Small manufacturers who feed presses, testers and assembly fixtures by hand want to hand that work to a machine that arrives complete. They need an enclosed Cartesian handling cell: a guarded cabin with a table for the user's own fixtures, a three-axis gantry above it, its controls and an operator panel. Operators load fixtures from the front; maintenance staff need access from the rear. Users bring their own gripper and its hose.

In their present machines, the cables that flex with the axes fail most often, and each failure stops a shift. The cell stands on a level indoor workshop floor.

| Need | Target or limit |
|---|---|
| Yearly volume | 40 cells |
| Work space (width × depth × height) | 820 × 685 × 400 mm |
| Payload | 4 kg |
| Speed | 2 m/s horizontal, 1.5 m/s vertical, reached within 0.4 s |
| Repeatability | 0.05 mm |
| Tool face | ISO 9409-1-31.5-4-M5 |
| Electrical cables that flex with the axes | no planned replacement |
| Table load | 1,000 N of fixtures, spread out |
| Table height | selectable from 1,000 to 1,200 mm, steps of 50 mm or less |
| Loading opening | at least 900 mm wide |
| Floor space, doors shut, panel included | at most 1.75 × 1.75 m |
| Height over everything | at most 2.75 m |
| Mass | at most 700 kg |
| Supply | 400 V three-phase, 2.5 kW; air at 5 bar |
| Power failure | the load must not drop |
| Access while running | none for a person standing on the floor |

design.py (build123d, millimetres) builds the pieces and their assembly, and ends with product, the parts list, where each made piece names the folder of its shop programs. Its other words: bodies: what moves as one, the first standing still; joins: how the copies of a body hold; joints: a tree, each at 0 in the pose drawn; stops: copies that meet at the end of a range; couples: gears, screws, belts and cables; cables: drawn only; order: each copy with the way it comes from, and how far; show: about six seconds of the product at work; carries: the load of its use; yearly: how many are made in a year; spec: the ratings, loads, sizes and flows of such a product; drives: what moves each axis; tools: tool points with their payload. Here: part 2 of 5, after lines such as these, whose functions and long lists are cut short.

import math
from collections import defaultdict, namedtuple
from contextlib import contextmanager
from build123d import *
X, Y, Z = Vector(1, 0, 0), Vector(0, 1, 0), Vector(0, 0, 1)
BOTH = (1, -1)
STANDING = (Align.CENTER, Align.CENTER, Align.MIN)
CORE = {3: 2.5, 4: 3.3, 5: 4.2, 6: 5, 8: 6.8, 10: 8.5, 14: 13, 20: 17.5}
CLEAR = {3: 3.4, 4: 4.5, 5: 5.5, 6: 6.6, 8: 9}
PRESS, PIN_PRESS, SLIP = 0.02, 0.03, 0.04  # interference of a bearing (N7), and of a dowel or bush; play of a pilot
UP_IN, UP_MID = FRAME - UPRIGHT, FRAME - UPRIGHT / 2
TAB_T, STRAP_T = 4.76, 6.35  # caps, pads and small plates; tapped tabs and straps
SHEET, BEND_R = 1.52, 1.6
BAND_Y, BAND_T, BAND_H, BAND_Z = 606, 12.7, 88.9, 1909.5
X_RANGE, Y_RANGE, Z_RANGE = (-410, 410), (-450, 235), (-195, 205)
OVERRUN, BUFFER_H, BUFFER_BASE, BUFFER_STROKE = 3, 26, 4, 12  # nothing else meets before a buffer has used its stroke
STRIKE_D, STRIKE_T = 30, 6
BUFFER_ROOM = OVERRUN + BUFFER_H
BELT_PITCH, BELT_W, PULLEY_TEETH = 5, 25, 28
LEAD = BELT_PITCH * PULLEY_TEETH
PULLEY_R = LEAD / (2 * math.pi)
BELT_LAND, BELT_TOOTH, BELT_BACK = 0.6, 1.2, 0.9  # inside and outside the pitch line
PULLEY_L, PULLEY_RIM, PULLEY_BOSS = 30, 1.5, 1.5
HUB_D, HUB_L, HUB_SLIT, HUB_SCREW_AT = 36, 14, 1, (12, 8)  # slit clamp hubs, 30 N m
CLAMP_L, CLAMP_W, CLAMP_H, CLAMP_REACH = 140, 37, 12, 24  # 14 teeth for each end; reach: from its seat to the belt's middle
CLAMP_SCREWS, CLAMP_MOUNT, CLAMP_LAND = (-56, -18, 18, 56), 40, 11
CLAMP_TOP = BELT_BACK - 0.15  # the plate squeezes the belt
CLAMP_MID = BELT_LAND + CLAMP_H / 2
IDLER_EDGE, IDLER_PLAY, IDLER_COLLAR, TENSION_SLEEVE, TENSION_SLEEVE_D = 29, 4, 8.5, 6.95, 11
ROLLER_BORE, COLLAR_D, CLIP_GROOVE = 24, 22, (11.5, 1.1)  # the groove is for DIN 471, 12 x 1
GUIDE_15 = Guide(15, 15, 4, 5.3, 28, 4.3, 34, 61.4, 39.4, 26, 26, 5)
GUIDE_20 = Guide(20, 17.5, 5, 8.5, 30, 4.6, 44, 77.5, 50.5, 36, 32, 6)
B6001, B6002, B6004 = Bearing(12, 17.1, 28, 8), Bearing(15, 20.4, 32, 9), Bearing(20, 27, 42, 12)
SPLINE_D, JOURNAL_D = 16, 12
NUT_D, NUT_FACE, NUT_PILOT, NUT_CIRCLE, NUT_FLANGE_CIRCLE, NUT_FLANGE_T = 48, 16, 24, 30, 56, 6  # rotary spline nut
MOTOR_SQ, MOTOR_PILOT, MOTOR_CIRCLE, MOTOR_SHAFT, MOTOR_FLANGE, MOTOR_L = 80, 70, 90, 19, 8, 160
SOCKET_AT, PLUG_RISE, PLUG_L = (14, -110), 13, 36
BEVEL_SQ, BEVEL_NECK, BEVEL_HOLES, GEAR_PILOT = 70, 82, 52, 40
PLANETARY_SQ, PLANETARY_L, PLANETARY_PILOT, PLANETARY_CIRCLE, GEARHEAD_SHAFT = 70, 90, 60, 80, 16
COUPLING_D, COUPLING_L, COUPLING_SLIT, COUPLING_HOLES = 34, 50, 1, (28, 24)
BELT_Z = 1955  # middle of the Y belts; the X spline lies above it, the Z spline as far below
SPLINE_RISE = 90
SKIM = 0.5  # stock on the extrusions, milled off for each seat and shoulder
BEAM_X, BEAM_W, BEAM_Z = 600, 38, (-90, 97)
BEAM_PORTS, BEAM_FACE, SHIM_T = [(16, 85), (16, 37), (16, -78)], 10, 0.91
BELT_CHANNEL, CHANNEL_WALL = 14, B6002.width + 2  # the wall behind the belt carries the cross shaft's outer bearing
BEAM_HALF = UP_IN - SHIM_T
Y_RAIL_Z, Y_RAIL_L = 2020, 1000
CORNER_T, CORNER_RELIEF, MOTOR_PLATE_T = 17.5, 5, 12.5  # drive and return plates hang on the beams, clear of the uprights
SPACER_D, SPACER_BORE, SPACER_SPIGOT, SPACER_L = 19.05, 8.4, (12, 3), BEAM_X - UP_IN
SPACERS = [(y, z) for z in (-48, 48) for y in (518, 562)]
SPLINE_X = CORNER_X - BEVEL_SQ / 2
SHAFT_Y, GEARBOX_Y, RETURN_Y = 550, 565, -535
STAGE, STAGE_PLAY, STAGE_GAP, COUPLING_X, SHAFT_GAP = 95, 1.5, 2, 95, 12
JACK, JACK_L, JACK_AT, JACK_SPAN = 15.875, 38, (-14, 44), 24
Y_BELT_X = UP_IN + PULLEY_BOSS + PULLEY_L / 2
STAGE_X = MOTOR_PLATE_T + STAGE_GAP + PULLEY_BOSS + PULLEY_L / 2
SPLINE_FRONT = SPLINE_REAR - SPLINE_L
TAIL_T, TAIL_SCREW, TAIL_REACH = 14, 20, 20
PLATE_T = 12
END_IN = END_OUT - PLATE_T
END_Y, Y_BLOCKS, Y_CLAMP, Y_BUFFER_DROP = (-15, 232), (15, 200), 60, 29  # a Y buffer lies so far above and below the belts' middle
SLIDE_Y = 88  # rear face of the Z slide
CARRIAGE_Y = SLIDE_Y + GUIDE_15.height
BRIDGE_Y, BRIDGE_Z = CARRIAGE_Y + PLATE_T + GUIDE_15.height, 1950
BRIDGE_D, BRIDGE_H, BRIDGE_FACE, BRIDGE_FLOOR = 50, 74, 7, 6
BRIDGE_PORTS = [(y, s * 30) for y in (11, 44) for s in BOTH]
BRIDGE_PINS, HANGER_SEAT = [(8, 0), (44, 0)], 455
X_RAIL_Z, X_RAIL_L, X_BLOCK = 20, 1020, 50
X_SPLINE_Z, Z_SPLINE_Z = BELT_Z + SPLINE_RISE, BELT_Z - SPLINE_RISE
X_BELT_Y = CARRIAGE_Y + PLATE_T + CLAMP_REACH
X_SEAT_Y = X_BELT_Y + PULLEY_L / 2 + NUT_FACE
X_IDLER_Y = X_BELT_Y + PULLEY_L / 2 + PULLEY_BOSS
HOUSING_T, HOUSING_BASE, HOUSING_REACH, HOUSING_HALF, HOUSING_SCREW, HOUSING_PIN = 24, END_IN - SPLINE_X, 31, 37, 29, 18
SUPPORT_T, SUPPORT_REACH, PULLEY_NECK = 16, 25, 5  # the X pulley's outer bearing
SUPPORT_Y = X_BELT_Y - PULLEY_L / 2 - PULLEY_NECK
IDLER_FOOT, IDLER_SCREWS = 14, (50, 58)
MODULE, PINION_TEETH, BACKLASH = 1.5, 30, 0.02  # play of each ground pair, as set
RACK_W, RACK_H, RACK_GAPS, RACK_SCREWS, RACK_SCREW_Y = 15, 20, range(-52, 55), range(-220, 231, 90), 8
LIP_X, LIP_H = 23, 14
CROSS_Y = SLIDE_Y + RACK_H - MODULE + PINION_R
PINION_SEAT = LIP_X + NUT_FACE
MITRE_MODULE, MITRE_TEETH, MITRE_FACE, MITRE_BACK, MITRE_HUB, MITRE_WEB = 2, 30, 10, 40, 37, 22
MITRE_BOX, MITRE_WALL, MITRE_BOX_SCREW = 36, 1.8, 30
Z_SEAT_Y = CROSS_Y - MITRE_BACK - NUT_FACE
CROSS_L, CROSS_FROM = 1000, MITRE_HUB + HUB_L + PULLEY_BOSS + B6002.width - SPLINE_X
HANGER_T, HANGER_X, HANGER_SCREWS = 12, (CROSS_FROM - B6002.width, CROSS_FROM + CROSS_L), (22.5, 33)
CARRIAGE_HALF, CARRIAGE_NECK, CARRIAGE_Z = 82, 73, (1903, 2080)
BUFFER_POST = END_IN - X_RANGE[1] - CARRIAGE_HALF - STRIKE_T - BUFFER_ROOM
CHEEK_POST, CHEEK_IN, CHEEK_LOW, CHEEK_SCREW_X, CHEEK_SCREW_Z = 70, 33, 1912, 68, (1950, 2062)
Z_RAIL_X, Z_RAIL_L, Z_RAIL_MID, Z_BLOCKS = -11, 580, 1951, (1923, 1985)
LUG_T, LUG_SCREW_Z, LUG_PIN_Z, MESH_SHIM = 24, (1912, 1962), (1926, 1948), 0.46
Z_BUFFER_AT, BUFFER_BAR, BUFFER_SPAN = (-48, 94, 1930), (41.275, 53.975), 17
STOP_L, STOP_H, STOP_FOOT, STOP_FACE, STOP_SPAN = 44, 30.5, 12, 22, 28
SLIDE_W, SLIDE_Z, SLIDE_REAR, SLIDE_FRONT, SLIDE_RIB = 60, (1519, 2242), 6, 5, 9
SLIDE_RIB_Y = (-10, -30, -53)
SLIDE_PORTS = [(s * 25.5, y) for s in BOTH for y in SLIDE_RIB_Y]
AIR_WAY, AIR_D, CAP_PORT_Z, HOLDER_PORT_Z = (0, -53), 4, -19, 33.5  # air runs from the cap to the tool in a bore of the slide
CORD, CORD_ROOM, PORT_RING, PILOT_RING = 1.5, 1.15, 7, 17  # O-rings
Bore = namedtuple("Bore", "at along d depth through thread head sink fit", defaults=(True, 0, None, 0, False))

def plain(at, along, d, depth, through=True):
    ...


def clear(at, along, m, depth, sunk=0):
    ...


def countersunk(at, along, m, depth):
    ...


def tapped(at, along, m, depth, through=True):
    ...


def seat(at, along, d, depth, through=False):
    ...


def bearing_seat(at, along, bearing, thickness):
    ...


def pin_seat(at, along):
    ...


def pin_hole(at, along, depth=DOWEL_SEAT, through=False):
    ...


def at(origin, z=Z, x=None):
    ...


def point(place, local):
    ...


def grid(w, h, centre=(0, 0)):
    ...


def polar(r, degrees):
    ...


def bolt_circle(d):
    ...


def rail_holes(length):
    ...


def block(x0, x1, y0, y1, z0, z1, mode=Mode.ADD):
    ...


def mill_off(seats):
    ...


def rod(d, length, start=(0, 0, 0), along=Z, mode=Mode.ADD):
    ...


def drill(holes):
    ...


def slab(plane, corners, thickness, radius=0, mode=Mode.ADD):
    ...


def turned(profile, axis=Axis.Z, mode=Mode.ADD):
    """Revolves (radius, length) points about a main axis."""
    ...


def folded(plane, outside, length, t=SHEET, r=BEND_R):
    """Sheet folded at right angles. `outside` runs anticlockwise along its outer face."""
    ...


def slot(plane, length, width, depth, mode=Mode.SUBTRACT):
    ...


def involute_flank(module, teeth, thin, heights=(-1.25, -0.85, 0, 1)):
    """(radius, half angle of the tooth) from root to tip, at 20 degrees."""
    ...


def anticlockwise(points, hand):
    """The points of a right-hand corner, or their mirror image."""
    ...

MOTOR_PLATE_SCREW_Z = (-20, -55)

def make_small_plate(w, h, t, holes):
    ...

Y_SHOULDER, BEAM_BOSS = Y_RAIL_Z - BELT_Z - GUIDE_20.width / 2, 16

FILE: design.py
def side_beam_section():
    low, high = BEAM_Z
    with BuildSketch() as rooms:
        for x0, z0, z1 in ((BEAM_FACE, 33, high - 4), (BELT_CHANNEL + CHANNEL_WALL, -35, 28), (14, low + 4, -43)):
            Polygon((x0, z0), (BEAM_W - 4, z0), (BEAM_W - 4, z1), (x0, z1), align=None)
        with Locations(*BEAM_PORTS, *((BEAM_BOSS, z) for _, z in SPACERS[::2])):
            Rectangle(BEAM_BOSS, BEAM_BOSS, mode=Mode.SUBTRACT)
        fillet(rooms.vertices(), 2)
    with BuildSketch() as section:
        Polygon((-SKIM, low), (BEAM_W, low), (BEAM_W, high), (-SKIM, high),
                (-SKIM, Y_SHOULDER + SKIM), (-3, Y_SHOULDER + SKIM), (-3, Y_SHOULDER - 5), (-SKIM, Y_SHOULDER - 5),  # the rail's shoulder
                (-SKIM, 29), (BELT_CHANNEL, 29), (BELT_CHANNEL, -38), (-SKIM, -38),  # the belt's channel
                (-SKIM, -61), (4, -61), (4, -57), (10, -57), (10, -73), (4, -73), (4, -69), (-SKIM, -69), align=None)  # slot 8 for the user's fittings
        fillet([v for v in section.vertices() if v.Y in BEAM_Z], 2)
        add(rooms.sketch, mode=Mode.SUBTRACT)
        with Locations(*BEAM_PORTS):
            Circle(CORE[8] / 2, mode=Mode.SUBTRACT)
    return section.sketch


# The rail and the spacers of both plates share one milled plane, so that each side spline lies true to its nut on the bridge.
SIDE_BEAM_SEATS = [(-BEAM_HALF, BEAM_HALF, -3, 0, Y_SHOULDER, BEAM_Z[1]), *((s * (Y_RAIL_L / 2 + 5), s * BEAM_HALF, -3, 0, *BEAM_Z) for s in BOTH)]
SIDE_BEAM_HOLES = [tapped((x, 0, Y_RAIL_Z - BELT_Z), Y, 5, BEAM_FACE) for x in rail_holes(Y_RAIL_L)]
SIDE_BEAM_HOLES += [tapped((s * x, 0, z), Y, 8, 1.5 * BEAM_BOSS) for s in BOTH for x, z in SPACERS]
SIDE_BEAM_HOLES += [seat((s * x, 0, z), Y, SPACER_SPIGOT[0], SPACER_SPIGOT[1] + 1) for s in BOTH for x, z in SPACERS]
SIDE_BEAM_HOLES += [hole for s in BOTH for hole in bearing_seat((s * SHAFT_Y, BELT_CHANNEL, 0), Y, B6002, CHANNEL_WALL)]  # either end may be the rear one
SIDE_BEAM_HOLES += [tapped((s * BEAM_HALF, y, z), X * -s, 8, 22, False) for s in BOTH for y, z in BEAM_PORTS]


def make_side_beam():
    with BuildPart() as beam:
        extrude(Plane.YZ * side_beam_section(), amount=BEAM_HALF, both=True)
        mill_off(SIDE_BEAM_SEATS)
        drill(SIDE_BEAM_HOLES)
    return beam.part


SPIGOT_R = (SPACER_SPIGOT[0] - SLIP) / 2
SPACER_FOOT = [(SPIGOT_R - 0.4, -SPACER_SPIGOT[1]), (SPIGOT_R, 0.4 - SPACER_SPIGOT[1]), (SPIGOT_R, 0), (SPACER_D / 2, 0)]
SPACER_HEAD = [(r, SPACER_L - z) for r, z in SPACER_FOOT]


def make_plate_spacer():
    with BuildPart() as spacer:
        turned([(0, SPACER_FOOT[0][1]), *SPACER_FOOT, *SPACER_HEAD[::-1], (0, SPACER_HEAD[0][1])])
        Hole(SPACER_BORE / 2)
    return spacer.part


def make_beam_shim():
    """Its gauge is picked to suit the welded frame."""
    with BuildPart() as shim:
        slab(Plane.XY, grid(BEAM_W, BEAM_Z[1] - BEAM_Z[0], (BEAM_W / 2, sum(BEAM_Z) / 2)), SHIM_T, 2)
        drill([clear(port, Z, 8, SHIM_T) for port in BEAM_PORTS])
    return shim.part


def guide_profile(guide, play):
    w, h = guide.width / 2 + play, guide.rail_h
    half = [(w, -play), (w, 0.45 * h), (w - 2, 0.58 * h), (w - 2, 0.68 * h), (w, 0.8 * h), (w, h + play)]
    return half + [(-y, z) for y, z in half[::-1]]


def guide_rail_holes(guide, length):
    return [clear((x, 0, guide.rail_h), -Z, guide.screw, guide.rail_h, guide.sink) for x in rail_holes(length)]


def make_guide_rail(guide, length):
    with BuildPart() as rail:
        slab(Plane.YZ.offset(-length / 2), guide_profile(guide, 0), length)
        drill(guide_rail_holes(guide, length))
    return rail.part


def guide_block_holes(guide):
    return [tapped((x, y, guide.height), -Z, guide.screw, guide.deep, False) for x, y in grid(guide.along, guide.across)]


def make_guide_block(guide):
    with BuildPart() as runner:
        with Locations((0, 0, guide.gap)):
            Box(guide.steel_l, guide.block_w, guide.height - guide.gap, align=STANDING)
            Box(guide.block_l, guide.block_w - 1, guide.height - guide.gap - 1, align=STANDING)  # end caps with wipers
        slab(Plane.YZ.offset(-guide.block_l / 2), guide_profile(guide, 0.03), guide.block_l, mode=Mode.SUBTRACT)
        drill(guide_block_holes(guide))
    return runner.part


def spacer_screws(places):
    return [clear((0, y, z), X, 8, CORNER_T, 8.5) for y, z in places]


def corner_plate_holes(spacers, edge):
    """For its spacers and its two strike pads."""
    holes = spacer_screws(spacers) + [seat((CORNER_T, y, z), -X, SPACER_SPIGOT[0], SPACER_SPIGOT[1] + 1) for y, z in spacers]
    return holes + [tapped((PLATE_T / 2, edge, s * Y_BUFFER_DROP), Y * math.copysign(1, -edge), 6, 11, False) for s in BOTH]


DRIVE_EDGE, DRIVE_REAR = END_Y[1] + Y_RANGE[1] + BUFFER_ROOM + 2 * STRIKE_T - SHAFT_Y, GEARBOX_Y + BEVEL_SQ / 2 - SHAFT_Y
CORNER_LOW, DRIVE_TOP = -60, SPLINE_RISE + BEVEL_SQ / 2
DRIVE_SPACERS = [(y - SHAFT_Y, z) for y, z in SPACERS[:3]]
DRIVE_RELIEF = (CORNER_T - CORNER_RELIEF, CORNER_T, UP_IN - SHAFT_Y - 3.5, DRIVE_REAR, CORNER_LOW, DRIVE_TOP)
GEARBOX_SCREWS = [clear((CORNER_T, y, z), -X, 6, CORNER_T, CORNER_RELIEF + 6.5) for y, z in grid(BEVEL_HOLES, BEVEL_HOLES, (GEARBOX_Y - SHAFT_Y, SPLINE_RISE))]
DRIVE_PLATE_HOLES = [*corner_plate_holes(DRIVE_SPACERS, DRIVE_EDGE), *GEARBOX_SCREWS, *bearing_seat((CORNER_T, 0, 0), -X, B6002, CORNER_T),
                     seat((0, GEARBOX_Y - SHAFT_Y, SPLINE_RISE), X, GEAR_PILOT, CORNER_T, True)]


def make_drive_plate():
    """About the cross shaft. The left one is the right one turned over."""
    with BuildPart() as plate:
        slab(Plane.YZ, [(DRIVE_EDGE, CORNER_LOW), (DRIVE_REAR, CORNER_LOW), (DRIVE_REAR, DRIVE_TOP), (DRIVE_EDGE, DRIVE_TOP)], CORNER_T, 5)
        mill_off([DRIVE_RELIEF])
        drill(DRIVE_PLATE_HOLES)
    return plate.part


RETURN_SPACERS = [(-y - RETURN_Y, z) for y, z in SPACERS]
TENSION_REACH = IDLER_EDGE - JOURNAL_D / 2 - IDLER_PLAY + 1
RETURN_PLATE_HOLES = [*corner_plate_holes(RETURN_SPACERS, IDLER_EDGE), tapped((CORNER_T / 2, IDLER_EDGE, 0), -Y, 6, TENSION_REACH),
                      *(tapped((0, SPLINE_FRONT - TAIL_T / 2 - RETURN_Y, SPLINE_RISE + s * TAIL_SCREW), X, 5, CORNER_T) for s in BOTH)]
IDLER_SLOT = (JOURNAL_D + 2 * IDLER_PLAY, JOURNAL_D)


def make_return_plate():
    """About the return roller."""
    front, top = 3.5 - UP_IN - RETURN_Y, SPLINE_RISE + 29
    with BuildPart() as plate:
        slab(Plane.YZ, [(front, CORNER_LOW), (IDLER_EDGE, CORNER_LOW), (IDLER_EDGE, top), (front, top)], CORNER_T, 5)
        slot(Plane.YZ, *IDLER_SLOT, CORNER_T)
        drill(RETURN_PLATE_HOLES)
    return plate.part


GEARHEAD_SLOTS = [Vector(MOTOR_PLATE_T, y, STAGE + z) for y, z in bolt_circle(PLANETARY_CIRCLE)]
MOTOR_PLATE_HOLES = [*bearing_seat((MOTOR_PLATE_T, 0, 0), -X, B6002, MOTOR_PLATE_T),
                     *(tapped((0, JACK_AT[0] + s * JACK_SPAN / 2, JACK_AT[1]), X, 5, MOTOR_PLATE_T) for s in BOTH),
                     *(tapped((MOTOR_PLATE_T / 2, BAND_Y - SHAFT_Y, z), -Y, 6, 15, False) for z in MOTOR_PLATE_SCREW_Z)]


def make_motor_plate():
    """The gearhead's pilot slides in a slot; a screw in the jack block lifts it to tension the stage belt."""
    rear, w = BAND_Y - SHAFT_Y, PLANETARY_SQ / 2 + 3
    with BuildPart() as plate:
        slab(Plane.YZ, [(-w, -22), (20, -70), (rear, -70), (rear, 40), (w, STAGE + w + 2), (-w, STAGE + w + 2)], MOTOR_PLATE_T, 5)
        for middle, width in (((MOTOR_PLATE_T, 0, STAGE), PLANETARY_PILOT), *((p, CLEAR[5]) for p in GEARHEAD_SLOTS)):
            slot(Plane(middle, x_dir=Z, z_dir=-X), width + 2 * STAGE_PLAY, width, MOTOR_PLATE_T)
        drill(MOTOR_PLATE_HOLES)
    return plate.part


JACK_SCREWS = [clear((-JACK, s * JACK_SPAN / 2, 0), X, 5, JACK) for s in BOTH]
JACK_HOLES = JACK_SCREWS + [tapped((-JACK / 2, 0, -JACK / 2), Z, 6, JACK)]


def make_jack_block():
    with BuildPart() as jack:
        block(-JACK, 0, -JACK_L / 2, JACK_L / 2, -JACK / 2, JACK / 2)
        drill(JACK_HOLES)
    return jack.part


TAIL_SCREWS = [clear((-TAIL_REACH, -TAIL_T / 2, s * TAIL_SCREW), X, 5, TAIL_REACH + BEVEL_SQ / 2, 10) for s in BOTH]
TAIL_BLOCK_HOLES = TAIL_SCREWS + bearing_seat((0, 0, 0), -Y, B6001, TAIL_T)


def make_tail_block():
    """Carries the front end of a side spline. It is tightened with the bridge run up to it, and so takes its height from the nut."""
    with BuildPart() as tail:
        slab(Plane.XZ, [(-TAIL_REACH, -28), (BEVEL_SQ / 2, -28), (BEVEL_SQ / 2, 28), (-TAIL_REACH, 28)], TAIL_T, 2)
        drill(TAIL_BLOCK_HOLES)
    return tail.part


# The shaft is parted under a split coupling: the bridge is squared there, and a new stage belt passes the gap.
SHAFT_HALF = BEAM_X + BELT_CHANNEL + B6002.width  # each Y belt pulls between the bearings of its drive plate and its side beam
SHAFT_ENDS, EXTENSION_ENDS = (-SHAFT_HALF, COUPLING_X - SHAFT_GAP / 2), (COUPLING_X + SHAFT_GAP / 2, SHAFT_HALF)


def make_keyed_shaft(ends, key):
    with BuildPart() as shaft:
        rod(B6002.bore, ends[1] - ends[0], (ends[0], 0, 0), X)
        chamfer(shaft.edges().filter_by(GeomType.CIRCLE), 0.3)
        slot(Plane((key, 0, B6002.bore / 2 - 3)), 25, 5, 4)  # DIN 6885, 5 x 5 x 25
    return shaft.part


def make_cross_shaft():
    return make_keyed_shaft(SHAFT_ENDS, -Y_BELT_X)


def make_shaft_extension():
    return make_keyed_shaft(EXTENSION_ENDS, Y_BELT_X)


COUPLING_THREADS = [tapped((x, y, COUPLING_SLIT / 2), Z, 5, 14) for x, y in grid(*COUPLING_HOLES)]
COUPLING_SCREWS = [clear((x, y, COUPLING_D / 2), -Z, 5, COUPLING_D / 2, 9) for x, y in grid(*COUPLING_HOLES)]


def make_coupling_half(holes):
    with BuildPart() as half:
        turned(grid((COUPLING_D - B6002.bore) / 2, COUPLING_L, ((COUPLING_D + B6002.bore) / 4, 0)), Axis.X)
        split(bisect_by=Plane.XY.offset(COUPLING_SLIT / 2))
        drill(holes)
    return half.part


def make_key(width, length):
    with BuildPart() as key:
        slot(Plane.XY, length, width, width, Mode.ADD)
    return key.part


def toothed_rim():
    tip, root = PULLEY_R - BELT_LAND - 0.03, PULLEY_R - BELT_LAND - BELT_TOOTH - 0.1
    groove = [(-1.95, tip), (-1.45, root), (1.45, root), (1.95, tip)]
    slab(Plane.XY.offset(-PULLEY_L / 2), [polar(r, ((k + 0.5) * BELT_PITCH + s) * 360 / LEAD) for k in range(PULLEY_TEETH) for s, r in groove], PULLEY_L)
    for s in BOTH:
        rod(49, PULLEY_RIM, (0, 0, s * PULLEY_L / 2), Z * -s)


PULLEY_SET_SCREW = tapped((PULLEY_R, 0, 0), -X, 5, PULLEY_R - B6002.bore / 2 - 2)


def make_keyed_pulley():
    with BuildPart() as pulley:
        toothed_rim()
        rod(20.2, PULLEY_BOSS, (0, 0, -PULLEY_L / 2), -Z)
        Hole(B6002.bore / 2)
        block(0, B6002.bore / 2 + 2.1, -2.5, 2.5, -PULLEY_L, PULLEY_L, Mode.SUBTRACT)
        drill([PULLEY_SET_SCREW])
    return pulley.part


HUB_SCREW = clear((HUB_SCREW_AT[0], HUB_D / 2, HUB_SCREW_AT[1]), -Y, 5, HUB_D / 2, HUB_D / 2 - 4)
HUB_THREAD = tapped((HUB_SCREW_AT[0], -HUB_SLIT / 2, HUB_SCREW_AT[1]), -Y, 5, 15)
PULLEY_HUB, BEVEL_HUB, GEAR_HUB = Pos(0, 0, PULLEY_L / 2), at((0, -BEVEL_SQ / 2 - 3, 0), -Y, -X), Pos(0, 0, MITRE_HUB)


def clamp_hub(place, bore):
    """A slit ring, cut half free of its wheel, that one screw draws onto the shaft."""
    with BuildPart(mode=Mode.PRIVATE) as hub:
        turned([(bore / 2, 0), (HUB_D / 2, 0), (HUB_D / 2, HUB_L), (bore / 2 + 0.5, HUB_L), (bore / 2, HUB_L - 0.5)])
        block(0, HUB_D, -HUB_D, HUB_D, HUB_SLIT, 2 * HUB_SLIT, Mode.SUBTRACT)
        block(0, HUB_D, -HUB_SLIT / 2, HUB_SLIT / 2, HUB_SLIT, HUB_L, Mode.SUBTRACT)
        drill([HUB_SCREW, HUB_THREAD])
    add(place * hub.part)


def make_clamp_pulley(bore):
    with BuildPart() as pulley:
        toothed_rim()
        rod(20.2, PULLEY_BOSS, (0, 0, -PULLEY_L / 2), -Z)
        Hole(bore / 2)
        clamp_hub(PULLEY_HUB, bore)
    return pulley.part


def nut_face_screws(length):
    return [clear((x, y, length), -Z, 4, length) for x, y in bolt_circle(NUT_CIRCLE)]


def nut_face_bores(length):
    return [plain((0, 0, 0), Z, SPLINE_D + 1, length), seat((0, 0, 0), Z, NUT_PILOT, 3.5)]


def make_nut_pulley():
    """Its hollow journal runs in the pulley support, so that the belt pulls between two bearings."""
    r, shoulder = B6004.bore / 2, PULLEY_L + PULLEY_NECK
    end = shoulder + B6004.width
    with BuildPart() as rim:
        toothed_rim()
    with BuildPart() as pulley:
        with Locations((0, 0, PULLEY_L / 2)):
            add(rim.part)
        turned([(0, PULLEY_L), (r + 1.3, PULLEY_L), (r + 1.3, shoulder), (r, shoulder), (r, end - 0.5), (r - 0.5, end), (0, end)])
        drill(nut_face_bores(end) + nut_face_screws(PULLEY_L))
    return pulley.part


def make_belt(span):
    """Round two like pulleys `span` apart."""
    def point(s, r):
        turn, s = divmod(s, span + LEAD / 2)
        x, y = polar(r, 90 - max(s - span, 0) * 360 / LEAD)
        x += min(s, span)
        return (span - x, -y, -BELT_W / 2) if turn else (x, y, -BELT_W / 2)

    land = PULLEY_R - BELT_LAND
    tooth = [(-1.8, land), (-1.25, land - BELT_TOOTH), (1.25, land - BELT_TOOTH), (1.8, land)]
    teeth = Wire.make_polygon([point((k + 0.5) * BELT_PITCH + s, r) for k in range(round((2 * span + LEAD) / BELT_PITCH)) for s, r in tooth])
    with BuildSketch(Plane((span / 2, 0, -BELT_W / 2))) as back:
        SlotCenterToCenter(span, 2 * (PULLEY_R + BELT_BACK))
    with BuildPart() as belt:
        extrude(Face(back.sketch.face().outer_wire(), [teeth]), amount=BELT_W, dir=Z, clean=False)
    return belt.part


CLAMP_GROOVES, CLAMP_GROOVE = [(k + 0.5) * BELT_PITCH - CLAMP_L / 2 for k in range(CLAMP_L // BELT_PITCH)], (3.7, 1.3)
CLAMP_HOLES = [tapped((x, CLAMP_LAND / 2, CLAMP_TOP), -Z, 5, CLAMP_TOP + BELT_LAND + CLAMP_H) for x in CLAMP_SCREWS]
CLAMP_HOLES += [tapped((s * CLAMP_MOUNT, 0, -CLAMP_MID), Y, 5, 11, False) for s in BOTH]
CLAMP_PLATE_HOLES = [clear((x, (CLAMP_LAND - CLAMP_W) / 2, TAB_T), -Z, 5, TAB_T) for x in CLAMP_SCREWS]


def make_belt_clamp():
    """About the belt's pitch line, on the face that it is screwed to."""
    with BuildPart() as clamp:
        block(-CLAMP_L / 2, CLAMP_L / 2, 0, CLAMP_W, -BELT_LAND - CLAMP_H, -BELT_LAND)
        block(-CLAMP_L / 2, CLAMP_L / 2, 0, CLAMP_LAND, -BELT_LAND, CLAMP_TOP)
        with BuildSketch(Plane.XY.offset(-BELT_LAND - CLAMP_GROOVE[1])):
            with Locations(*((x, CLAMP_LAND + 0.5 + CLAMP_W / 2) for x in CLAMP_GROOVES)):
                SlotCenterToCenter(CLAMP_W, CLAMP_GROOVE[0], rotation=90)
        extrude(amount=CLAMP_H, mode=Mode.SUBTRACT)
        drill(CLAMP_HOLES)
    return clamp.part


def make_clamp_plate():
    return make_small_plate(CLAMP_L, CLAMP_W - 1, TAB_T, CLAMP_PLATE_HOLES)


ROLLER_R, ROLLER_RIM_R = PULLEY_R - BELT_LAND - BELT_TOOTH - 0.04, 23.5
ROLLER_SHOULDER = IDLER_COLLAR - PULLEY_BOSS


def make_return_roller():
    bore = (B6001.outside - PRESS) / 2
    with BuildPart() as roller:
        turned([(ROLLER_BORE / 2, 0), (ROLLER_RIM_R, 0), (ROLLER_RIM_R, PULLEY_RIM), (ROLLER_R, PULLEY_RIM), (ROLLER_R, PULLEY_L - PULLEY_RIM),
                (ROLLER_RIM_R, PULLEY_L - PULLEY_RIM), (ROLLER_RIM_R, PULLEY_L), (bore + 0.5, PULLEY_L), (bore, PULLEY_L - 0.5), (bore, ROLLER_SHOULDER), (ROLLER_BORE / 2, ROLLER_SHOULDER)])
    return roller.part


PIN_SPIGOT, PIN_CLIP = CORNER_T - 0.5, IDLER_COLLAR + 2 * B6001.width
PIN_THREAD = tapped((0, 0, -PIN_SPIGOT), Z, 6, 12, False)
PIN_FOOT = [(5.45, -PIN_SPIGOT), (5.95, 0.5 - PIN_SPIGOT), (5.95, 0), (COLLAR_D / 2, 0)]
PIN_NOSE = [(COLLAR_D / 2, IDLER_COLLAR - 1), (8, IDLER_COLLAR - 1), (8, IDLER_COLLAR), (6, IDLER_COLLAR), (6, PIN_CLIP + 3), (5.5, PIN_CLIP + 3.5)]


def make_roller_pin():
    with BuildPart() as pin:
        turned([(0, -PIN_SPIGOT), *PIN_FOOT, *PIN_NOSE, (0, PIN_CLIP + 3.5)])
        turned(grid(2, CLIP_GROOVE[1], (CLIP_GROOVE[0] / 2 + 1, PIN_CLIP + CLIP_GROOVE[1] / 2)), mode=Mode.SUBTRACT)
        drill([PIN_THREAD])
    return pin.part


def make_ring(outside, bore, length):
    with BuildPart() as ring:
        rod(outside, length)
        Hole(bore / 2)
    return ring.part


def make_tension_sleeve():
    """The tension screw pushes the pin along its slot until its head meets this sleeve, which is faced to suit at assembly."""
    return make_ring(TENSION_SLEEVE_D, CLEAR[6], TENSION_SLEEVE)


def make_inner_ring(bearing):
    return make_ring(bearing.split, bearing.bore, bearing.width)


def make_outer_ring(bearing):
    with BuildPart() as ring:
        rod(bearing.outside, bearing.width)
        chamfer(ring.edges().filter_by(GeomType.CIRCLE), 0.3)
        Hole(bearing.split / 2 + 0.25)
    return ring.part


MOTOR_SCREWS = [clear((x, y, -MOTOR_FLANGE), Z, 5, MOTOR_FLANGE) for x, y in bolt_circle(MOTOR_CIRCLE)]
MOTOR_SOCKETS = [Vector(MOTOR_SQ / 2, s * SOCKET_AT[0], SOCKET_AT[1]) for s in BOTH]  # power with brake; encoder
ROTOR = [(0, -152), (16, -152), (16, -148), (6, -148), (6, -126), (28, -126), (28, -120), (8, -120), (8, -95), (22, -95), (22, -22), (MOTOR_SHAFT / 2, -22)]


def make_motor_stator():
    with BuildPart() as motor:
        slab(Plane.XY.offset(25 - MOTOR_L), grid(MOTOR_SQ, MOTOR_SQ), MOTOR_L - 25 - MOTOR_FLANGE)
        for x, y in grid(MOTOR_SQ - 6, MOTOR_SQ - 6):  # flutes for the screws
            rod(28, MOTOR_L, (x, y, 0), -Z, Mode.SUBTRACT)
        slab(Plane.XY.offset(-MOTOR_FLANGE), grid(MOTOR_SQ, MOTOR_SQ), MOTOR_FLANGE, 6)
        rod(MOTOR_PILOT - SLIP, 3)
        turned([(0, -MOTOR_L), (33, -MOTOR_L), (36, 3 - MOTOR_L), (36, 25 - MOTOR_L), (0, 25 - MOTOR_L)])  # encoder cap
        for socket in MOTOR_SOCKETS:
            rod(16, 4, socket, X)
        turned([(0, -153), (17, -153), (17, -147), (6.03, -147), (6.03, -126.03), (29, -126.03), (29, -119.97), (8.03, -119.97), (8.03, -100),
                (22.5, -100), (22.5, -17), (MOTOR_SHAFT / 2 + 0.03, -17), (MOTOR_SHAFT / 2 + 0.03, 3), (0, 3)], mode=Mode.SUBTRACT)
        drill(MOTOR_SCREWS)
    return motor.part


def make_motor_rotor():
    """Encoder disc, brake disc, magnets and keyed shaft."""
    with BuildPart() as rotor:
        turned([*ROTOR, (MOTOR_SHAFT / 2, 34.5), (MOTOR_SHAFT / 2 - 0.5, 35), (0, 35)])
        slot(Plane((6, 0, 21), x_dir=Z, z_dir=X), 25, 6, 6, Mode.ADD)
    return rotor.part


def make_motor_plug():
    with BuildPart() as plug:
        rod(21, PLUG_RISE + 9)
        rod(16, PLUG_L, (0, 0, PLUG_RISE), X)
        rod(16, 4, mode=Mode.SUBTRACT)
    return plug.part


def motor_threads(face, along):
    across = Plane(face, x_dir=Y, z_dir=along)
    return [tapped(across.from_local_coords(p), along, 5, 14, False) for p in bolt_circle(MOTOR_CIRCLE)]


BEVEL_THREADS = motor_threads((-BEVEL_NECK, 0, 0), X) + [tapped((BEVEL_SQ / 2, y, z), -X, 6, 12, False) for y, z in grid(BEVEL_HOLES, BEVEL_HOLES)]


def make_bevel_case():
    h = BEVEL_SQ / 2
    with BuildPart() as case:
        Box(BEVEL_SQ, BEVEL_SQ, BEVEL_SQ)
        chamfer(case.edges(), 2)
        rod(60, BEVEL_NECK - h, (-h, 0, 0), -X)
        slab(Plane.YZ.offset(-BEVEL_NECK), grid(MOTOR_SQ, MOTOR_SQ), 20, 6)
        rod(GEAR_PILOT - SLIP, 3, (h, 0, 0), X)
        turned([(0, -BEVEL_NECK), (MOTOR_PILOT / 2, -BEVEL_NECK), (MOTOR_PILOT / 2, 3.5 - BEVEL_NECK), (17, 3.5 - BEVEL_NECK), (17, -42.97), (8.03, -42.97),
                (8.03, -30.03), (12, -30.03), (12, 0), (0, 0)], Axis.X, Mode.SUBTRACT)
        turned([(0, -h), (12.53, -h), (12.53, -12), (29, -12), (29, 19.03), (12.53, 19.03), (12.53, h), (0, h)], Axis.Y, Mode.SUBTRACT)
        drill(BEVEL_THREADS)
    return case.part


def make_bevel_pinion():
    with BuildPart() as pinion:
        turned([(MOTOR_SHAFT / 2, 4 - BEVEL_NECK), (16, 4 - BEVEL_NECK), (16, -43), (8, -43), (8, -30), (8.9, -30), (8.9, -27), (5.9, -18), (0, -18),
                (0, 35 - BEVEL_NECK), (MOTOR_SHAFT / 2, 35 - BEVEL_NECK)], Axis.X)
        block(-BEVEL_NECK, 35 - BEVEL_NECK, 0, 12.3, -3, 3, Mode.SUBTRACT)
    return pinion.part


def make_bevel_wheel():
    r, front, rear = SPLINE_D / 2, BEVEL_HUB.position.Y, BEVEL_SQ / 2 - 1
    with BuildPart() as wheel:
        turned([(r, front), (12.5, front), (12.5, -11.97), (16, -11.97), (16, 6.1), (18, 6.1), (27, 9.1), (27, 19), (12.5, 19), (12.5, rear), (r, rear)], Axis.Y)
        clamp_hub(BEVEL_HUB, SPLINE_D)
    return wheel.part


PLANETARY_THREADS = motor_threads((0, 0, -PLANETARY_L), Z) + [tapped((x, y, 0), -Z, 5, 11, False) for x, y in bolt_circle(PLANETARY_CIRCLE)]


def make_planetary_case():
    with BuildPart() as case:
        rod(PLANETARY_SQ - 1, PLANETARY_L, along=-Z)
        slab(Plane.XY.offset(-16), grid(PLANETARY_SQ, PLANETARY_SQ), 16, 4)
        slab(Plane.XY.offset(-PLANETARY_L), grid(MOTOR_SQ, MOTOR_SQ), 30, 6)
        rod(PLANETARY_PILOT - SLIP, 3)
        turned([(0, -PLANETARY_L), (MOTOR_PILOT / 2, -PLANETARY_L), (MOTOR_PILOT / 2, 3.5 - PLANETARY_L), (17, 3.5 - PLANETARY_L), (17, -50.97), (8.03, -50.97),
                (8.03, -42.03), (24.1, -42.03), (24.1, -17.97), (10.03, -17.97), (10.03, 3), (0, 3)], mode=Mode.SUBTRACT)
        drill(PLANETARY_THREADS)
    return case.part


def make_planetary_sun():
    with BuildPart() as sun:
        turned([(MOTOR_SHAFT / 2, 4 - PLANETARY_L), (16, 4 - PLANETARY_L), (16, -51), (8, -51), (8, -42), (11.9, -42), (11.9, -26.05), (0, -26.05),
                (0, 35 - PLANETARY_L), (MOTOR_SHAFT / 2, 35 - PLANETARY_L)])
        block(0, 12.3, -3, 3, -PLANETARY_L, 35 - PLANETARY_L, Mode.SUBTRACT)
    return sun.part


def make_planetary_carrier():
    r, collar, end = GEARHEAD_SHAFT / 2, MOTOR_PLATE_T + STAGE_GAP, STAGE_X + PULLEY_L / 2 + HUB_L
    with BuildPart() as carrier:
        turned([(0, -26), (23.5, -26), (23.5, -18), (10, -18), (10, collar), (r, collar), (r, end - 0.5), (r - 0.5, end), (0, end)])
        for k in range(3):  # planets
            rod(11.9, 15.9, (*polar(18, 120 * k), -26), -Z)
    return carrier.part


def make_spline_shaft(length, bearing, drive_journal=0):
    """From its driven end, which is left plain where a gearbox clamps it."""
    r, j, end = SPLINE_D / 2, bearing.bore / 2, length + bearing.width + 1
    start = [(j - 0.5, -drive_journal), (j, 0.5 - drive_journal), (j, 0), (r, 0)] if drive_journal else [(r - 0.5, 0), (r, 0.5)]
    with BuildPart() as shaft:
        turned([(0, -drive_journal), *start, (r, length), (j, length), (j, end - 0.5), (j - 0.5, end), (0, end)])
        for s in BOTH:  # ball tracks
            rod(3.2, end + drive_journal, (0, s * r, -drive_journal), Z, Mode.SUBTRACT)
    return shaft.part


def make_cross_spline():
    return make_spline_shaft(CROSS_L, B6002, CROSS_FROM + SPLINE_X - MITRE_WEB)


NUT_THREADS = [tapped((x, y, NUT_FACE), -Z, 4, 12, False) for x, y in bolt_circle(NUT_CIRCLE)]
NUT_FLANGE_SCREWS = [clear((x, y, NUT_FLANGE_T), -Z, 4, NUT_FLANGE_T) for x, y in bolt_circle(NUT_FLANGE_CIRCLE)]


def make_spline_nut():
    r, pilot = SPLINE_D / 2 + 0.05, (NUT_PILOT - SLIP) / 2
    with BuildPart() as nut:
        turned([(r, -34), (18, -34), (18, -26), (20.5, -26), (20.5, 0), (18, 0), (18, NUT_FACE), (pilot, NUT_FACE), (pilot, NUT_FACE + 3), (r, NUT_FACE + 3)])
        for s in BOTH:  # rows of balls
            rod(3.16, 44, (0, s * SPLINE_D / 2, -31))
        drill(NUT_THREADS)
    return nut.part


def make_spline_nut_ring():
    r = (NUT_D - SLIP) / 2
    with BuildPart() as ring:
        turned([(18.3, -31), (r - 0.5, -31), (r, -30.5), (r, 0), (32, 0), (32, NUT_FLANGE_T), (18.3, NUT_FLANGE_T), (18.3, 0.03), (20.53, 0.03), (20.53, -26.03), (18.3, -26.03)])
        drill(NUT_FLANGE_SCREWS)
    return ring.part


def make_buffer():
    with BuildPart() as buffer:
        turned([(CLEAR[6] / 2, 0), (12, 0), (14, 8), (14, BUFFER_H - 10), (11, BUFFER_H), (6, BUFFER_H), (6, BUFFER_BASE), (CLEAR[6] / 2, BUFFER_BASE)])
    return buffer.part


STRIKE_HOLE, POST_HOLE = countersunk((0, 0, STRIKE_T), -Z, 6, STRIKE_T), clear((0, 0, BUFFER_POST), -Z, 6, BUFFER_POST)


def make_buffer_seat(hole):
    """A disc or post a little wider than the buffer that stands on it or strikes it."""
    with BuildPart() as disc:
        rod(STRIKE_D, hole.depth)
        drill([hole])
    return disc.part


# ---------------------------------------------------------------- bridge

X_SHOULDER = X_RAIL_Z - GUIDE_15.width / 2


def bridge_section():
    h = BRIDGE_H / 2
    with BuildSketch() as room:
        Polygon((BRIDGE_FACE, BRIDGE_FLOOR - h), (BRIDGE_D - 3, BRIDGE_FLOOR - h), (BRIDGE_D - 3, h - 3), (BRIDGE_FACE, h - 3), align=None)
        with Locations(*BRIDGE_PORTS):
            Rectangle(12, 12, mode=Mode.SUBTRACT)
        with Locations(*BRIDGE_PINS):
            Rectangle(10, 10, mode=Mode.SUBTRACT)
        fillet(room.vertices(), 1.5)
    with BuildSketch() as section:
        with Locations(((BRIDGE_D - SKIM) / 2, -SKIM / 2)):
            RectangleRounded(BRIDGE_D + SKIM, BRIDGE_H + SKIM, 2)
        Rectangle(4, 2 * (X_SHOULDER + SKIM))  # shoulder for both rails
        add(room.sketch, mode=Mode.SUBTRACT)
        with Locations(*BRIDGE_PORTS):
            Circle(CORE[6] / 2, mode=Mode.SUBTRACT)
    return section.sketch


X_RAIL_SEATS = [(-END_IN, END_IN, -2, 0, s * X_SHOULDER, s * BRIDGE_H) for s in BOTH]
HANGER_SEATS = [(s * HANGER_SEAT, s * END_IN, -2, BRIDGE_D, -BRIDGE_H, -BRIDGE_H / 2) for s in BOTH]
BRIDGE_HOLES = [tapped((x, 0, s * X_RAIL_Z), Y, 4, BRIDGE_FACE) for s in BOTH for x in rail_holes(X_RAIL_L)]
BRIDGE_HOLES += [tapped((s * END_IN, y, z), X * -s, 6, 16, False) for s in BOTH for y, z in BRIDGE_PORTS]
BRIDGE_HOLES += [pin_hole((s * END_IN, y, z), X * -s) for s in BOTH for y, z in BRIDGE_PINS]
BRIDGE_HOLES += [tapped((x + HANGER_T / 2, y, -BRIDGE_H / 2), Z, 5, BRIDGE_FLOOR) for x in HANGER_X for y in HANGER_SCREWS]


def make_bridge_beam():
    with BuildPart() as beam:
        extrude(Plane.YZ * bridge_section(), amount=END_IN, both=True)
        mill_off(X_RAIL_SEATS + HANGER_SEATS)
        drill(BRIDGE_HOLES)
    return beam.part


def end_plate_holes(side):
    """By what they are for. The plate's origin lies on its inner face, level with the beam."""
    def inner(y, z):
        return (0, y, z - BRIDGE_Z), X * side

    nut_y, nut_z = (X_SEAT_Y + HOUSING_T / 2, X_SPLINE_Z) if side > 0 else (Z_SEAT_Y - HOUSING_T / 2, Z_SPLINE_Z)
    return {
        "blocks": [clear(*inner(y, z), 5, PLATE_T, 5.5) for middle in Y_BLOCKS for y, z in grid(GUIDE_20.along, GUIDE_20.across, (middle, Y_RAIL_Z))],
        "beam": [clear((side * PLATE_T, BRIDGE_Y + y, z), X * -side, 6, PLATE_T) for y, z in BRIDGE_PORTS],
        "dowels": [pin_seat(*inner(BRIDGE_Y + y, BRIDGE_Z + z)) for y, z in BRIDGE_PINS] + [pin_seat(*inner(nut_y, nut_z + s * HOUSING_PIN)) for s in BOTH],
        "clamp": [clear(*inner(Y_CLAMP + s * CLAMP_MOUNT, BELT_Z - PULLEY_R + CLAMP_MID), 5, PLATE_T) for s in BOTH],
        "housing": [tapped(*inner(nut_y, nut_z + s * HOUSING_SCREW), 6, PLATE_T) for s in BOTH],
        "support": [tapped(*inner(SUPPORT_Y - SUPPORT_T / 2, nut_z + s * HOUSING_SCREW), 6, PLATE_T) for s in BOTH if side > 0],
        "cover": [tapped(*inner(CROSS_Y + MITRE_BOX_SCREW, nut_z + s * MITRE_BOX_SCREW), 4, PLATE_T) for s in BOTH if side < 0],
        "roller": [tapped(*inner(y, z), 5, PLATE_T) for y, z in grid(*IDLER_SCREWS, (X_BELT_Y, X_SPLINE_Z)) if side < 0],
        "posts": [tapped(*inner(CARRIAGE_Y + PLATE_T / 2, BRIDGE_Z + s * X_RAIL_Z), 6, PLATE_T) for s in BOTH],
        "buffers": [tapped((side * PLATE_T / 2, y, BELT_Z + rise * Y_BUFFER_DROP - BRIDGE_Z), Y * s, 6, 11, False) for y, s in zip(END_Y, BOTH) for rise in BOTH]}


def make_end_plate(side):
    (front, rear), low, high = END_Y, -45, 135
    ear = [(40, low), (40, -123), (173, -123), (173, low)] if side < 0 else []  # behind the mitre gears
    with BuildPart() as plate:
        slab(Plane.YZ.offset(min(side, 0) * PLATE_T), [(front, low), *ear, (rear, low), (rear, high), (112, high), (75, 98), (front, 98)], PLATE_T, 8)
        drill(sum(end_plate_holes(side).values(), []))
    return plate.part


def housing_screws(reach, t):
    return [clear((reach, s * HOUSING_SCREW, -t / 2), -X, 6, reach + HOUSING_BASE, reach + HOUSING_BASE - 40) for s in BOTH]


NUT_SEAT_HOLES = [seat((0, 0, 0), -Z, NUT_D, HOUSING_T, True), *(tapped((x, y, 0), -Z, 4, 12, False) for x, y in bolt_circle(NUT_FLANGE_CIRCLE))]
HOUSING_SCREWS, SUPPORT_SCREWS = housing_screws(HOUSING_REACH, HOUSING_T), housing_screws(SUPPORT_REACH, SUPPORT_T)
HOUSING_HOLES = NUT_SEAT_HOLES + HOUSING_SCREWS + [pin_hole((-HOUSING_BASE, s * HOUSING_PIN, -HOUSING_T / 2), X) for s in BOTH]
SUPPORT_HOLES = SUPPORT_SCREWS + bearing_seat((0, 0, 0), -Z, B6004, SUPPORT_T)


def make_housing(reach, t, holes):
    with BuildPart() as housing:
        slab(Plane.XY.offset(-t), grid(reach + HOUSING_BASE, 2 * HOUSING_HALF, ((reach - HOUSING_BASE) / 2, 0)), t, 2)
        drill(holes)
    return housing.part


def make_nut_housing():
    return make_housing(HOUSING_REACH, HOUSING_T, HOUSING_HOLES)


def make_pulley_support():
    return make_housing(SUPPORT_REACH, SUPPORT_T, SUPPORT_HOLES)


BELT_OFFSET = X_IDLER_Y - X_BELT_Y
IDLER_TOE = BELT_OFFSET + IDLER_SCREWS[0] / 2 + 7
ROLLER_BRACKET_SCREWS = [clear((IDLER_FOOT - HOUSING_BASE, y, z), -X, 5, IDLER_FOOT) for y, z in grid(*IDLER_SCREWS, (-BELT_OFFSET, 0))]
ROLLER_BRACKET_HOLES = [*ROLLER_BRACKET_SCREWS, tapped((IDLER_EDGE, CORNER_T / 2, 0), -X, 6, TENSION_REACH)]

def make_roller_bracket():
    """Its foot reaches under the roller, so that the belt pulls in the middle of four screws."""
    half = [(-HOUSING_BASE, HOUSING_HALF), (IDLER_FOOT - HOUSING_BASE, HOUSING_HALF), (IDLER_FOOT - HOUSING_BASE, 14), (IDLER_EDGE, 14)]
    with BuildPart() as bracket:
        slab(Plane.XZ.offset(-CORNER_T), half + [(x, -z) for x, z in half[::-1]], CORNER_T)
        fillet([e for e in bracket.edges().filter_by(Axis.Y) if e.center().X < 0 and abs(e.center().Z) < 15], 10)
        block(-HOUSING_BASE, IDLER_FOOT - HOUSING_BASE, -IDLER_TOE, 0, -HOUSING_HALF, HOUSING_HALF)
        rod(2 * ROLLER_RIM_R + 4, IDLER_TOE, (-IDLER_PLAY, 0, 0), -Y, Mode.SUBTRACT)
        slot(Plane.XZ.offset(-CORNER_T), *IDLER_SLOT, CORNER_T)
        drill(ROLLER_BRACKET_HOLES)
    return bracket.part


HANGER_TOP = BRIDGE_Z - BRIDGE_H / 2 - Z_SPLINE_Z
HANGER_BOLTS = [clear((HANGER_T / 2, BRIDGE_Y + y - CROSS_Y, HANGER_TOP - 23), Z, 5, 23) for y in HANGER_SCREWS]
HANGER_HOLES = HANGER_BOLTS + bearing_seat((0, 0, 0), X, B6002, HANGER_T)


def make_spline_hanger():
    """Carries the cross spline from a milled seat under the beam. It is tightened with the carriage run up to it."""
    with BuildPart() as hanger:
        slab(Plane.YZ, [(-20, -20), (19, -20), (38, HANGER_TOP - 23), (72, HANGER_TOP - 23), (72, HANGER_TOP), (31, HANGER_TOP), (14, 20), (-20, 20)], HANGER_T, 7)
        drill(HANGER_HOLES)
    return hanger.part


def mitre_crown(neck_d, back):
    """Straight bevel teeth about the apex at the origin; the back faces +z."""
    pitch_r = MITRE_MODULE * MITRE_TEETH / 2
    cone = pitch_r * math.sqrt(2)
    toe = 1 - MITRE_FACE / cone
    flank = [polar(r, angle) for r, angle in involute_flank(MITRE_MODULE, MITRE_TEETH * math.sqrt(2), BACKLASH / 2, [k / 4 for k in range(-5, 5)])]
    flank.insert(0, (flank[0][0] - 0.5, flank[0][1]))
    heel = Plane((0, 0, 2 * pitch_r), x_dir=(1, 0, -1), z_dir=(1, 0, 1))
    outline = [heel.from_local_coords(p) for p in flank + [(u, -v) for u, v in flank[::-1]]]
    root_r, root_z = (pitch_r + s * 1.25 * MITRE_MODULE / math.sqrt(2) for s in (-1, 1))
    turned([(0, MITRE_WEB), (19, MITRE_WEB), (root_r * (toe - 0.02), root_z * (toe - 0.02)), (root_r * 1.02, root_z * 1.02), (27.5, 33.5), (neck_d / 2, 33.5), (neck_d / 2, back), (0, back)])
    tooth = Solid.make_loft([Wire.make_polygon([p * f for p in outline]) for f in (toe, 1)], ruled=True)
    with PolarLocations(0, MITRE_TEETH):
        add(tooth)


MITRE_SCREWS = [clear((x, y, MITRE_WEB), Z, 4, MITRE_BACK - MITRE_WEB) for x, y in bolt_circle(NUT_CIRCLE)]


def make_driving_mitre():
    with BuildPart() as gear:
        mitre_crown(40, MITRE_BACK)
        drill([plain((0, 0, 0), Z, SPLINE_D + 2, MITRE_BACK), seat((0, 0, MITRE_BACK), -Z, NUT_PILOT, 3.5), *MITRE_SCREWS])
    return gear.part


def make_driven_mitre():
    """It is slid into mesh and clamped there."""
    with BuildPart() as gear:
        mitre_crown(HUB_D, MITRE_HUB)
        rod(B6002.bore, MITRE_HUB, mode=Mode.SUBTRACT)
        clamp_hub(GEAR_HUB, B6002.bore)
    return gear.part


MITRE_COVER_SCREWS = [clear((MITRE_BOX, MITRE_BOX_SCREW, s * MITRE_BOX_SCREW), -X, 4, MITRE_BOX + HOUSING_BASE, 29) for s in BOTH]


def make_mitre_cover():
    """Keeps the gears' grease in; the end plate and the nut housing close it. About the gears' apex."""
    out, inside, boss = MITRE_BOX, MITRE_BOX - MITRE_WALL, 2 * (MITRE_BOX - MITRE_BOX_SCREW)
    foot = Plane.YZ.offset(-HOUSING_BASE)
    with BuildPart() as cover:
        block(-HOUSING_BASE, out, Z_SEAT_Y - CROSS_Y + 0.3, out, -out, out)
        block(-HOUSING_BASE, inside, Z_SEAT_Y - CROSS_Y, inside, -inside, inside, Mode.SUBTRACT)
        block(HOUSING_REACH + 1.5, out, Z_SEAT_Y - CROSS_Y - 3, Z_SEAT_Y - CROSS_Y + 3, -out, out)
        for hole in MITRE_COVER_SCREWS:
            slab(foot, grid(boss, boss, (hole.at.Y, hole.at.Z)), out + HOUSING_BASE)
        fillet(cover.edges().filter_by(Axis.X).group_by(Axis.Y)[-1], 3)
        drill([*MITRE_COVER_SCREWS, plain((out, 0, 0), -X, HUB_D + 1.5, MITRE_WALL), plain((0, out, 0), -Y, SPLINE_D + 1.5, MITRE_WALL)])
        drill([plain((0, 0, out), -Z, 4, MITRE_WALL)])  # for a grease gun
    return cover.part


# ---------------------------------------------------------------- carriage and slide

X_BLOCK_AT = grid(2 * X_BLOCK, 2 * X_RAIL_Z)
X_BLOCK_SCREWS = [clear((x, 0, z), Y, 4, PLATE_T, 4.5) for middle in X_BLOCK_AT for x, z in grid(GUIDE_15.along, GUIDE_15.across, middle)]
Z_BLOCK_SCREWS = [clear((x, PLATE_T, z), -Y, 4, PLATE_T, 4.5) for middle in Z_BLOCKS for x, z in grid(GUIDE_15.across, GUIDE_15.along, (Z_RAIL_X, middle - BRIDGE_Z))]
X_CLAMP_SCREWS = [clear((s * CLAMP_MOUNT, 0, X_SPLINE_Z + PULLEY_R - CLAMP_MID - BRIDGE_Z), Y, 5, PLATE_T) for s in BOTH]
X_STRIKES = [tapped((s * CARRIAGE_HALF, PLATE_T / 2, rise * X_RAIL_Z), X * -s, 6, 11, False) for s in BOTH for rise in BOTH]
LUG_X = PINION_SEAT + HOUSING_T / 2
LUG_SEATS = [pin_seat((LUG_X, 0, z - BRIDGE_Z), Y) for z in LUG_PIN_Z]
CARRIAGE_HOLES = X_BLOCK_SCREWS + Z_BLOCK_SCREWS + X_CLAMP_SCREWS + X_STRIKES + LUG_SEATS
CARRIAGE_HOLES += [tapped((LUG_X, 0, z - BRIDGE_Z), Y, 6, PLATE_T) for z in LUG_SCREW_Z]
CARRIAGE_HOLES += [tapped((Z_BUFFER_AT[0], 0, Z_BUFFER_AT[2] + s * BUFFER_SPAN / 2 - BRIDGE_Z), Y, 8, PLATE_T) for s in BOTH]
CHEEK_POSTS = [(s * CHEEK_SCREW_X, z) for s in (-1, 1) for z in CHEEK_SCREW_Z][1:]  # the buffer bar stands for the lower left one
CARRIAGE_HOLES += [tapped((x, 0, z - BRIDGE_Z), Y, 4, PLATE_T) for x, z in CHEEK_POSTS]


def make_carriage_plate():
    """Narrower above, to clear the pulley support."""
    low, high = (z - BRIDGE_Z for z in CARRIAGE_Z)
    half = [(CARRIAGE_HALF, low), (CARRIAGE_HALF, 40), (CARRIAGE_NECK, 54), (CARRIAGE_NECK, high)]
    with BuildPart() as plate:
        slab(Plane.XZ.offset(-PLATE_T), half + [(-x, z) for x, z in half[::-1]], PLATE_T, 7)
        drill(CARRIAGE_HOLES)
    return plate.part


LUG_FACE = CROSS_Y - CARRIAGE_Y + MESH_SHIM
LUG_SCREWS = [clear((LUG_FACE + LUG_T, z - Z_SPLINE_Z, -HOUSING_T / 2), -X, 6, LUG_T) for z in LUG_SCREW_Z]
PINION_HOUSING_HOLES = NUT_SEAT_HOLES + LUG_SCREWS + [pin_hole((LUG_FACE, z - Z_SPLINE_Z, -HOUSING_T / 2), X) for z in LUG_PIN_Z]


def make_pinion_housing():
    """x points to the front, y up."""
    front, top = LUG_FACE + LUG_T, LUG_SCREW_Z[1] + 12 - Z_SPLINE_Z
    with BuildPart() as housing:
        slab(Plane.XY.offset(-HOUSING_T), [(-29, -29), (front, -29), (front, top), (LUG_FACE, top), (LUG_FACE, 28), (-29, 28)], HOUSING_T, 5)
        drill(PINION_HOUSING_HOLES)
    return housing.part


def make_mesh_shim():
    """Its gauge is picked to set the pinion's play in the rack. About the lower screw."""
    low, high = LUG_SCREW_Z
    with BuildPart() as shim:
        slab(Plane.XY, grid(HOUSING_T, high - low + 16, (0, (high - low) / 2)), MESH_SHIM, 2)
        drill([clear((0, z - low, 0), Z, 6, MESH_SHIM) for z in LUG_SCREW_Z + LUG_PIN_Z])
    return shim.part


def make_pinion():
    root, low, middle, tip = involute_flank(MODULE, PINION_TEETH, BACKLASH)
    step = 360 / PINION_TEETH
    with BuildPart() as pinion:
        with BuildSketch():
            with BuildLine():
                for turn in (k * step for k in range(PINION_TEETH)):
                    for s in BOTH:
                        flank = [polar(r, turn + s * angle) for r, angle in (root, low, middle, tip)]
                        Line(*flank[:2])
                        ThreePointArc(*flank[1:])
                    CenterArc((0, 0), tip[0], turn - tip[1], 2 * tip[1])
                    CenterArc((0, 0), root[0], turn + root[1], step - 2 * root[1])
            make_face()
        extrude(amount=RACK_W, dir=Z)
        drill(nut_face_bores(RACK_W) + nut_face_screws(RACK_W))
    return pinion.part


RACK_HOLES = [clear((-RACK_W / 2, RACK_SCREW_Y, z), X, 5, RACK_W, 6) for z in RACK_SCREWS]


def make_rack():
    pitch, slope, line = math.pi * MODULE, math.tan(math.radians(20)), RACK_H - MODULE
    gap = [(line + h * MODULE, s * (pitch / 4 + h * MODULE * slope)) for s, h in ((-1, 1), (-1, -1.25), (1, -1.25), (1, 1))]
    teeth = [(y, k * pitch + z) for k in RACK_GAPS for y, z in gap][2:-2]
    with BuildPart() as rack:
        slab(Plane.YZ.offset(-RACK_W / 2), [(0, teeth[0][1]), *teeth, (0, teeth[-1][1])], RACK_W)
        drill(RACK_HOLES)
    return rack.part


BUFFER_BAR_SCREWS = [clear((0, -CHEEK_POST, s * BUFFER_SPAN / 2), Y, 8, CHEEK_POST, 21) for s in BOTH]
Z_BUFFER_SEATS = [tapped((0, Z_BUFFER_AT[1] - CARRIAGE_Y, s * BUFFER_BAR[1] / 2), Z * -s, 6, 9, False) for s in BOTH]
BUFFER_BAR_HOLES = [*BUFFER_BAR_SCREWS, *Z_BUFFER_SEATS, tapped((-CHEEK_SCREW_X - Z_BUFFER_AT[0], -CHEEK_POST, CHEEK_SCREW_Z[0] - Z_BUFFER_AT[2]), Y, 4, 9, False)]


def make_buffer_bar():
    inner = -SLIDE_W / 2 - 2 - Z_BUFFER_AT[0]
    with BuildPart() as bar:
        slab(Plane.XZ, grid(*BUFFER_BAR, (inner - BUFFER_BAR[0] / 2, 0)), CHEEK_POST)
        drill(BUFFER_BAR_HOLES)
    return bar.part


STOP_SCREWS = [clear((-STOP_FOOT, y, s * STOP_SPAN / 2), X, 5, STOP_FOOT) for y, s in zip(SLIDE_RIB_Y, BOTH)]
STOP_PINS = [pin_seat((0, y, -s * STOP_SPAN / 2), -X) for y, s in zip(SLIDE_RIB_Y, BOTH)]
STOP_Y = [SLIDE_RIB_Y[1] - 8, *(Z_BUFFER_AT[1] - SLIDE_Y + s * STOP_FACE / 2 for s in (-1, 1))]  # front of its foot; both sides of its head
STOP_STEP = (-STOP_H, -STOP_FOOT, *STOP_Y[:2], -STOP_L / 2, STOP_L / 2)


def make_slide_stop():
    """About the slide's rear left edge."""
    with BuildPart() as stop:
        slab(Plane.YZ.offset(-STOP_H), grid(STOP_Y[2] - STOP_Y[0], STOP_L, ((STOP_Y[2] + STOP_Y[0]) / 2, 0)), STOP_H, 1)
        mill_off([STOP_STEP])
        drill(STOP_SCREWS + STOP_PINS)
    return stop.part


def make_cheek(side):
    """Guard beside the slide, about its upper outer front corner. The left one lets the stop pass."""
    w, h, deep, bend = CARRIAGE_HALF - CHEEK_IN, CARRIAGE_Z[1] - CHEEK_LOW, CHEEK_POST + SHEET - 1, BEND_R + SHEET
    roof = w if side > 0 else w - STOP_H
    with BuildPart() as cheek:
        folded(Plane.XY.offset(-h), anticlockwise([(-w, 0), (0, 0), (0, deep)], side), h - bend)
        folded(Plane.YZ.offset(-roof if side > 0 else bend), [(deep, 0), (0, 0), (0, -20)], roof - bend)
        fillet(cheek.edges().filter_by(Axis.Y).group_by(Axis.Z)[0].sort_by(Axis.X)[0 if side > 0 else -1], 12)
        drill([clear((side * (CHEEK_SCREW_X - CARRIAGE_HALF), 0, z - CARRIAGE_Z[1]), Y, 4, SHEET) for z in CHEEK_SCREW_Z])
    return cheek.part


Z_SHOULDER = Z_RAIL_X + GUIDE_15.width / 2


def slide_section():
    h = SLIDE_W / 2
    grooves = [(s * h, y) for s in BOTH for y in (-20, -41.5)]
    with BuildSketch() as room:
        Polygon((4.5 - h, SLIDE_FRONT - SLIDE_W), (h - 4.5, SLIDE_FRONT - SLIDE_W), (h - 4.5, -SLIDE_REAR), (4.5 - h, -SLIDE_REAR), align=None)
        with Locations(*SLIDE_PORTS, AIR_WAY):
            Rectangle(SLIDE_RIB, SLIDE_RIB, mode=Mode.SUBTRACT)
        fillet([v for v in room.vertices() if SLIDE_FRONT - SLIDE_W + 1 < v.Y < -SLIDE_REAR - 1], 1.5)
    with BuildSketch() as section:
        Polygon((-h, -SLIDE_W), (h, -SLIDE_W), (h, LIP_H), (LIP_X - SKIM, LIP_H), (LIP_X - SKIM, SKIM),  # the lip carries the rack
                (0, SKIM), (0, 2), (Z_SHOULDER - SKIM, 2), (Z_SHOULDER - SKIM, SKIM), (-h, SKIM), align=None)  # the rail's shoulder
        fillet(section.vertices().group_by(Axis.Y)[0], 3)
        with Locations(*grooves, *((s * 9, -SLIDE_W) for s in BOTH)):
            RectangleRounded(5, 5, 0.8, mode=Mode.SUBTRACT)
        add(room.sketch, mode=Mode.SUBTRACT)
        with Locations(*(p for p in SLIDE_PORTS if p[1] == SLIDE_RIB_Y[2])):  # the other ribs stay solid for the stops' screws and dowels
            Circle(CORE[5] / 2, mode=Mode.SUBTRACT)
        with Locations(AIR_WAY):
            Circle(CORE[6] / 2, mode=Mode.SUBTRACT)
    return section.sketch


SLIDE_L = SLIDE_Z[1] - SLIDE_Z[0]
SLIDE_SEATS = [(-SLIDE_W / 2, Z_SHOULDER, 0, LIP_H, 0, SLIDE_L), (LIP_X - RACK_W - 1, LIP_X, 0, LIP_H, 0, SLIDE_L)]
SLIDE_ENDS = ((0, Z), (SLIDE_L, -Z))
SLIDE_AIR_PORTS = [Bore(Vector(0, -SLIDE_W, z), Y, AIR_D, SLIDE_W + AIR_WAY[1], False, head=(PORT_RING + 2 * CORD, CORD_ROOM)) for z in (HOLDER_PORT_Z, SLIDE_L + CAP_PORT_Z)]
SLIDE_HOLES = [tapped((Z_RAIL_X, 0, Z_RAIL_MID + z - SLIDE_Z[0]), -Y, 4, SLIDE_REAR) for z in rail_holes(Z_RAIL_L)]
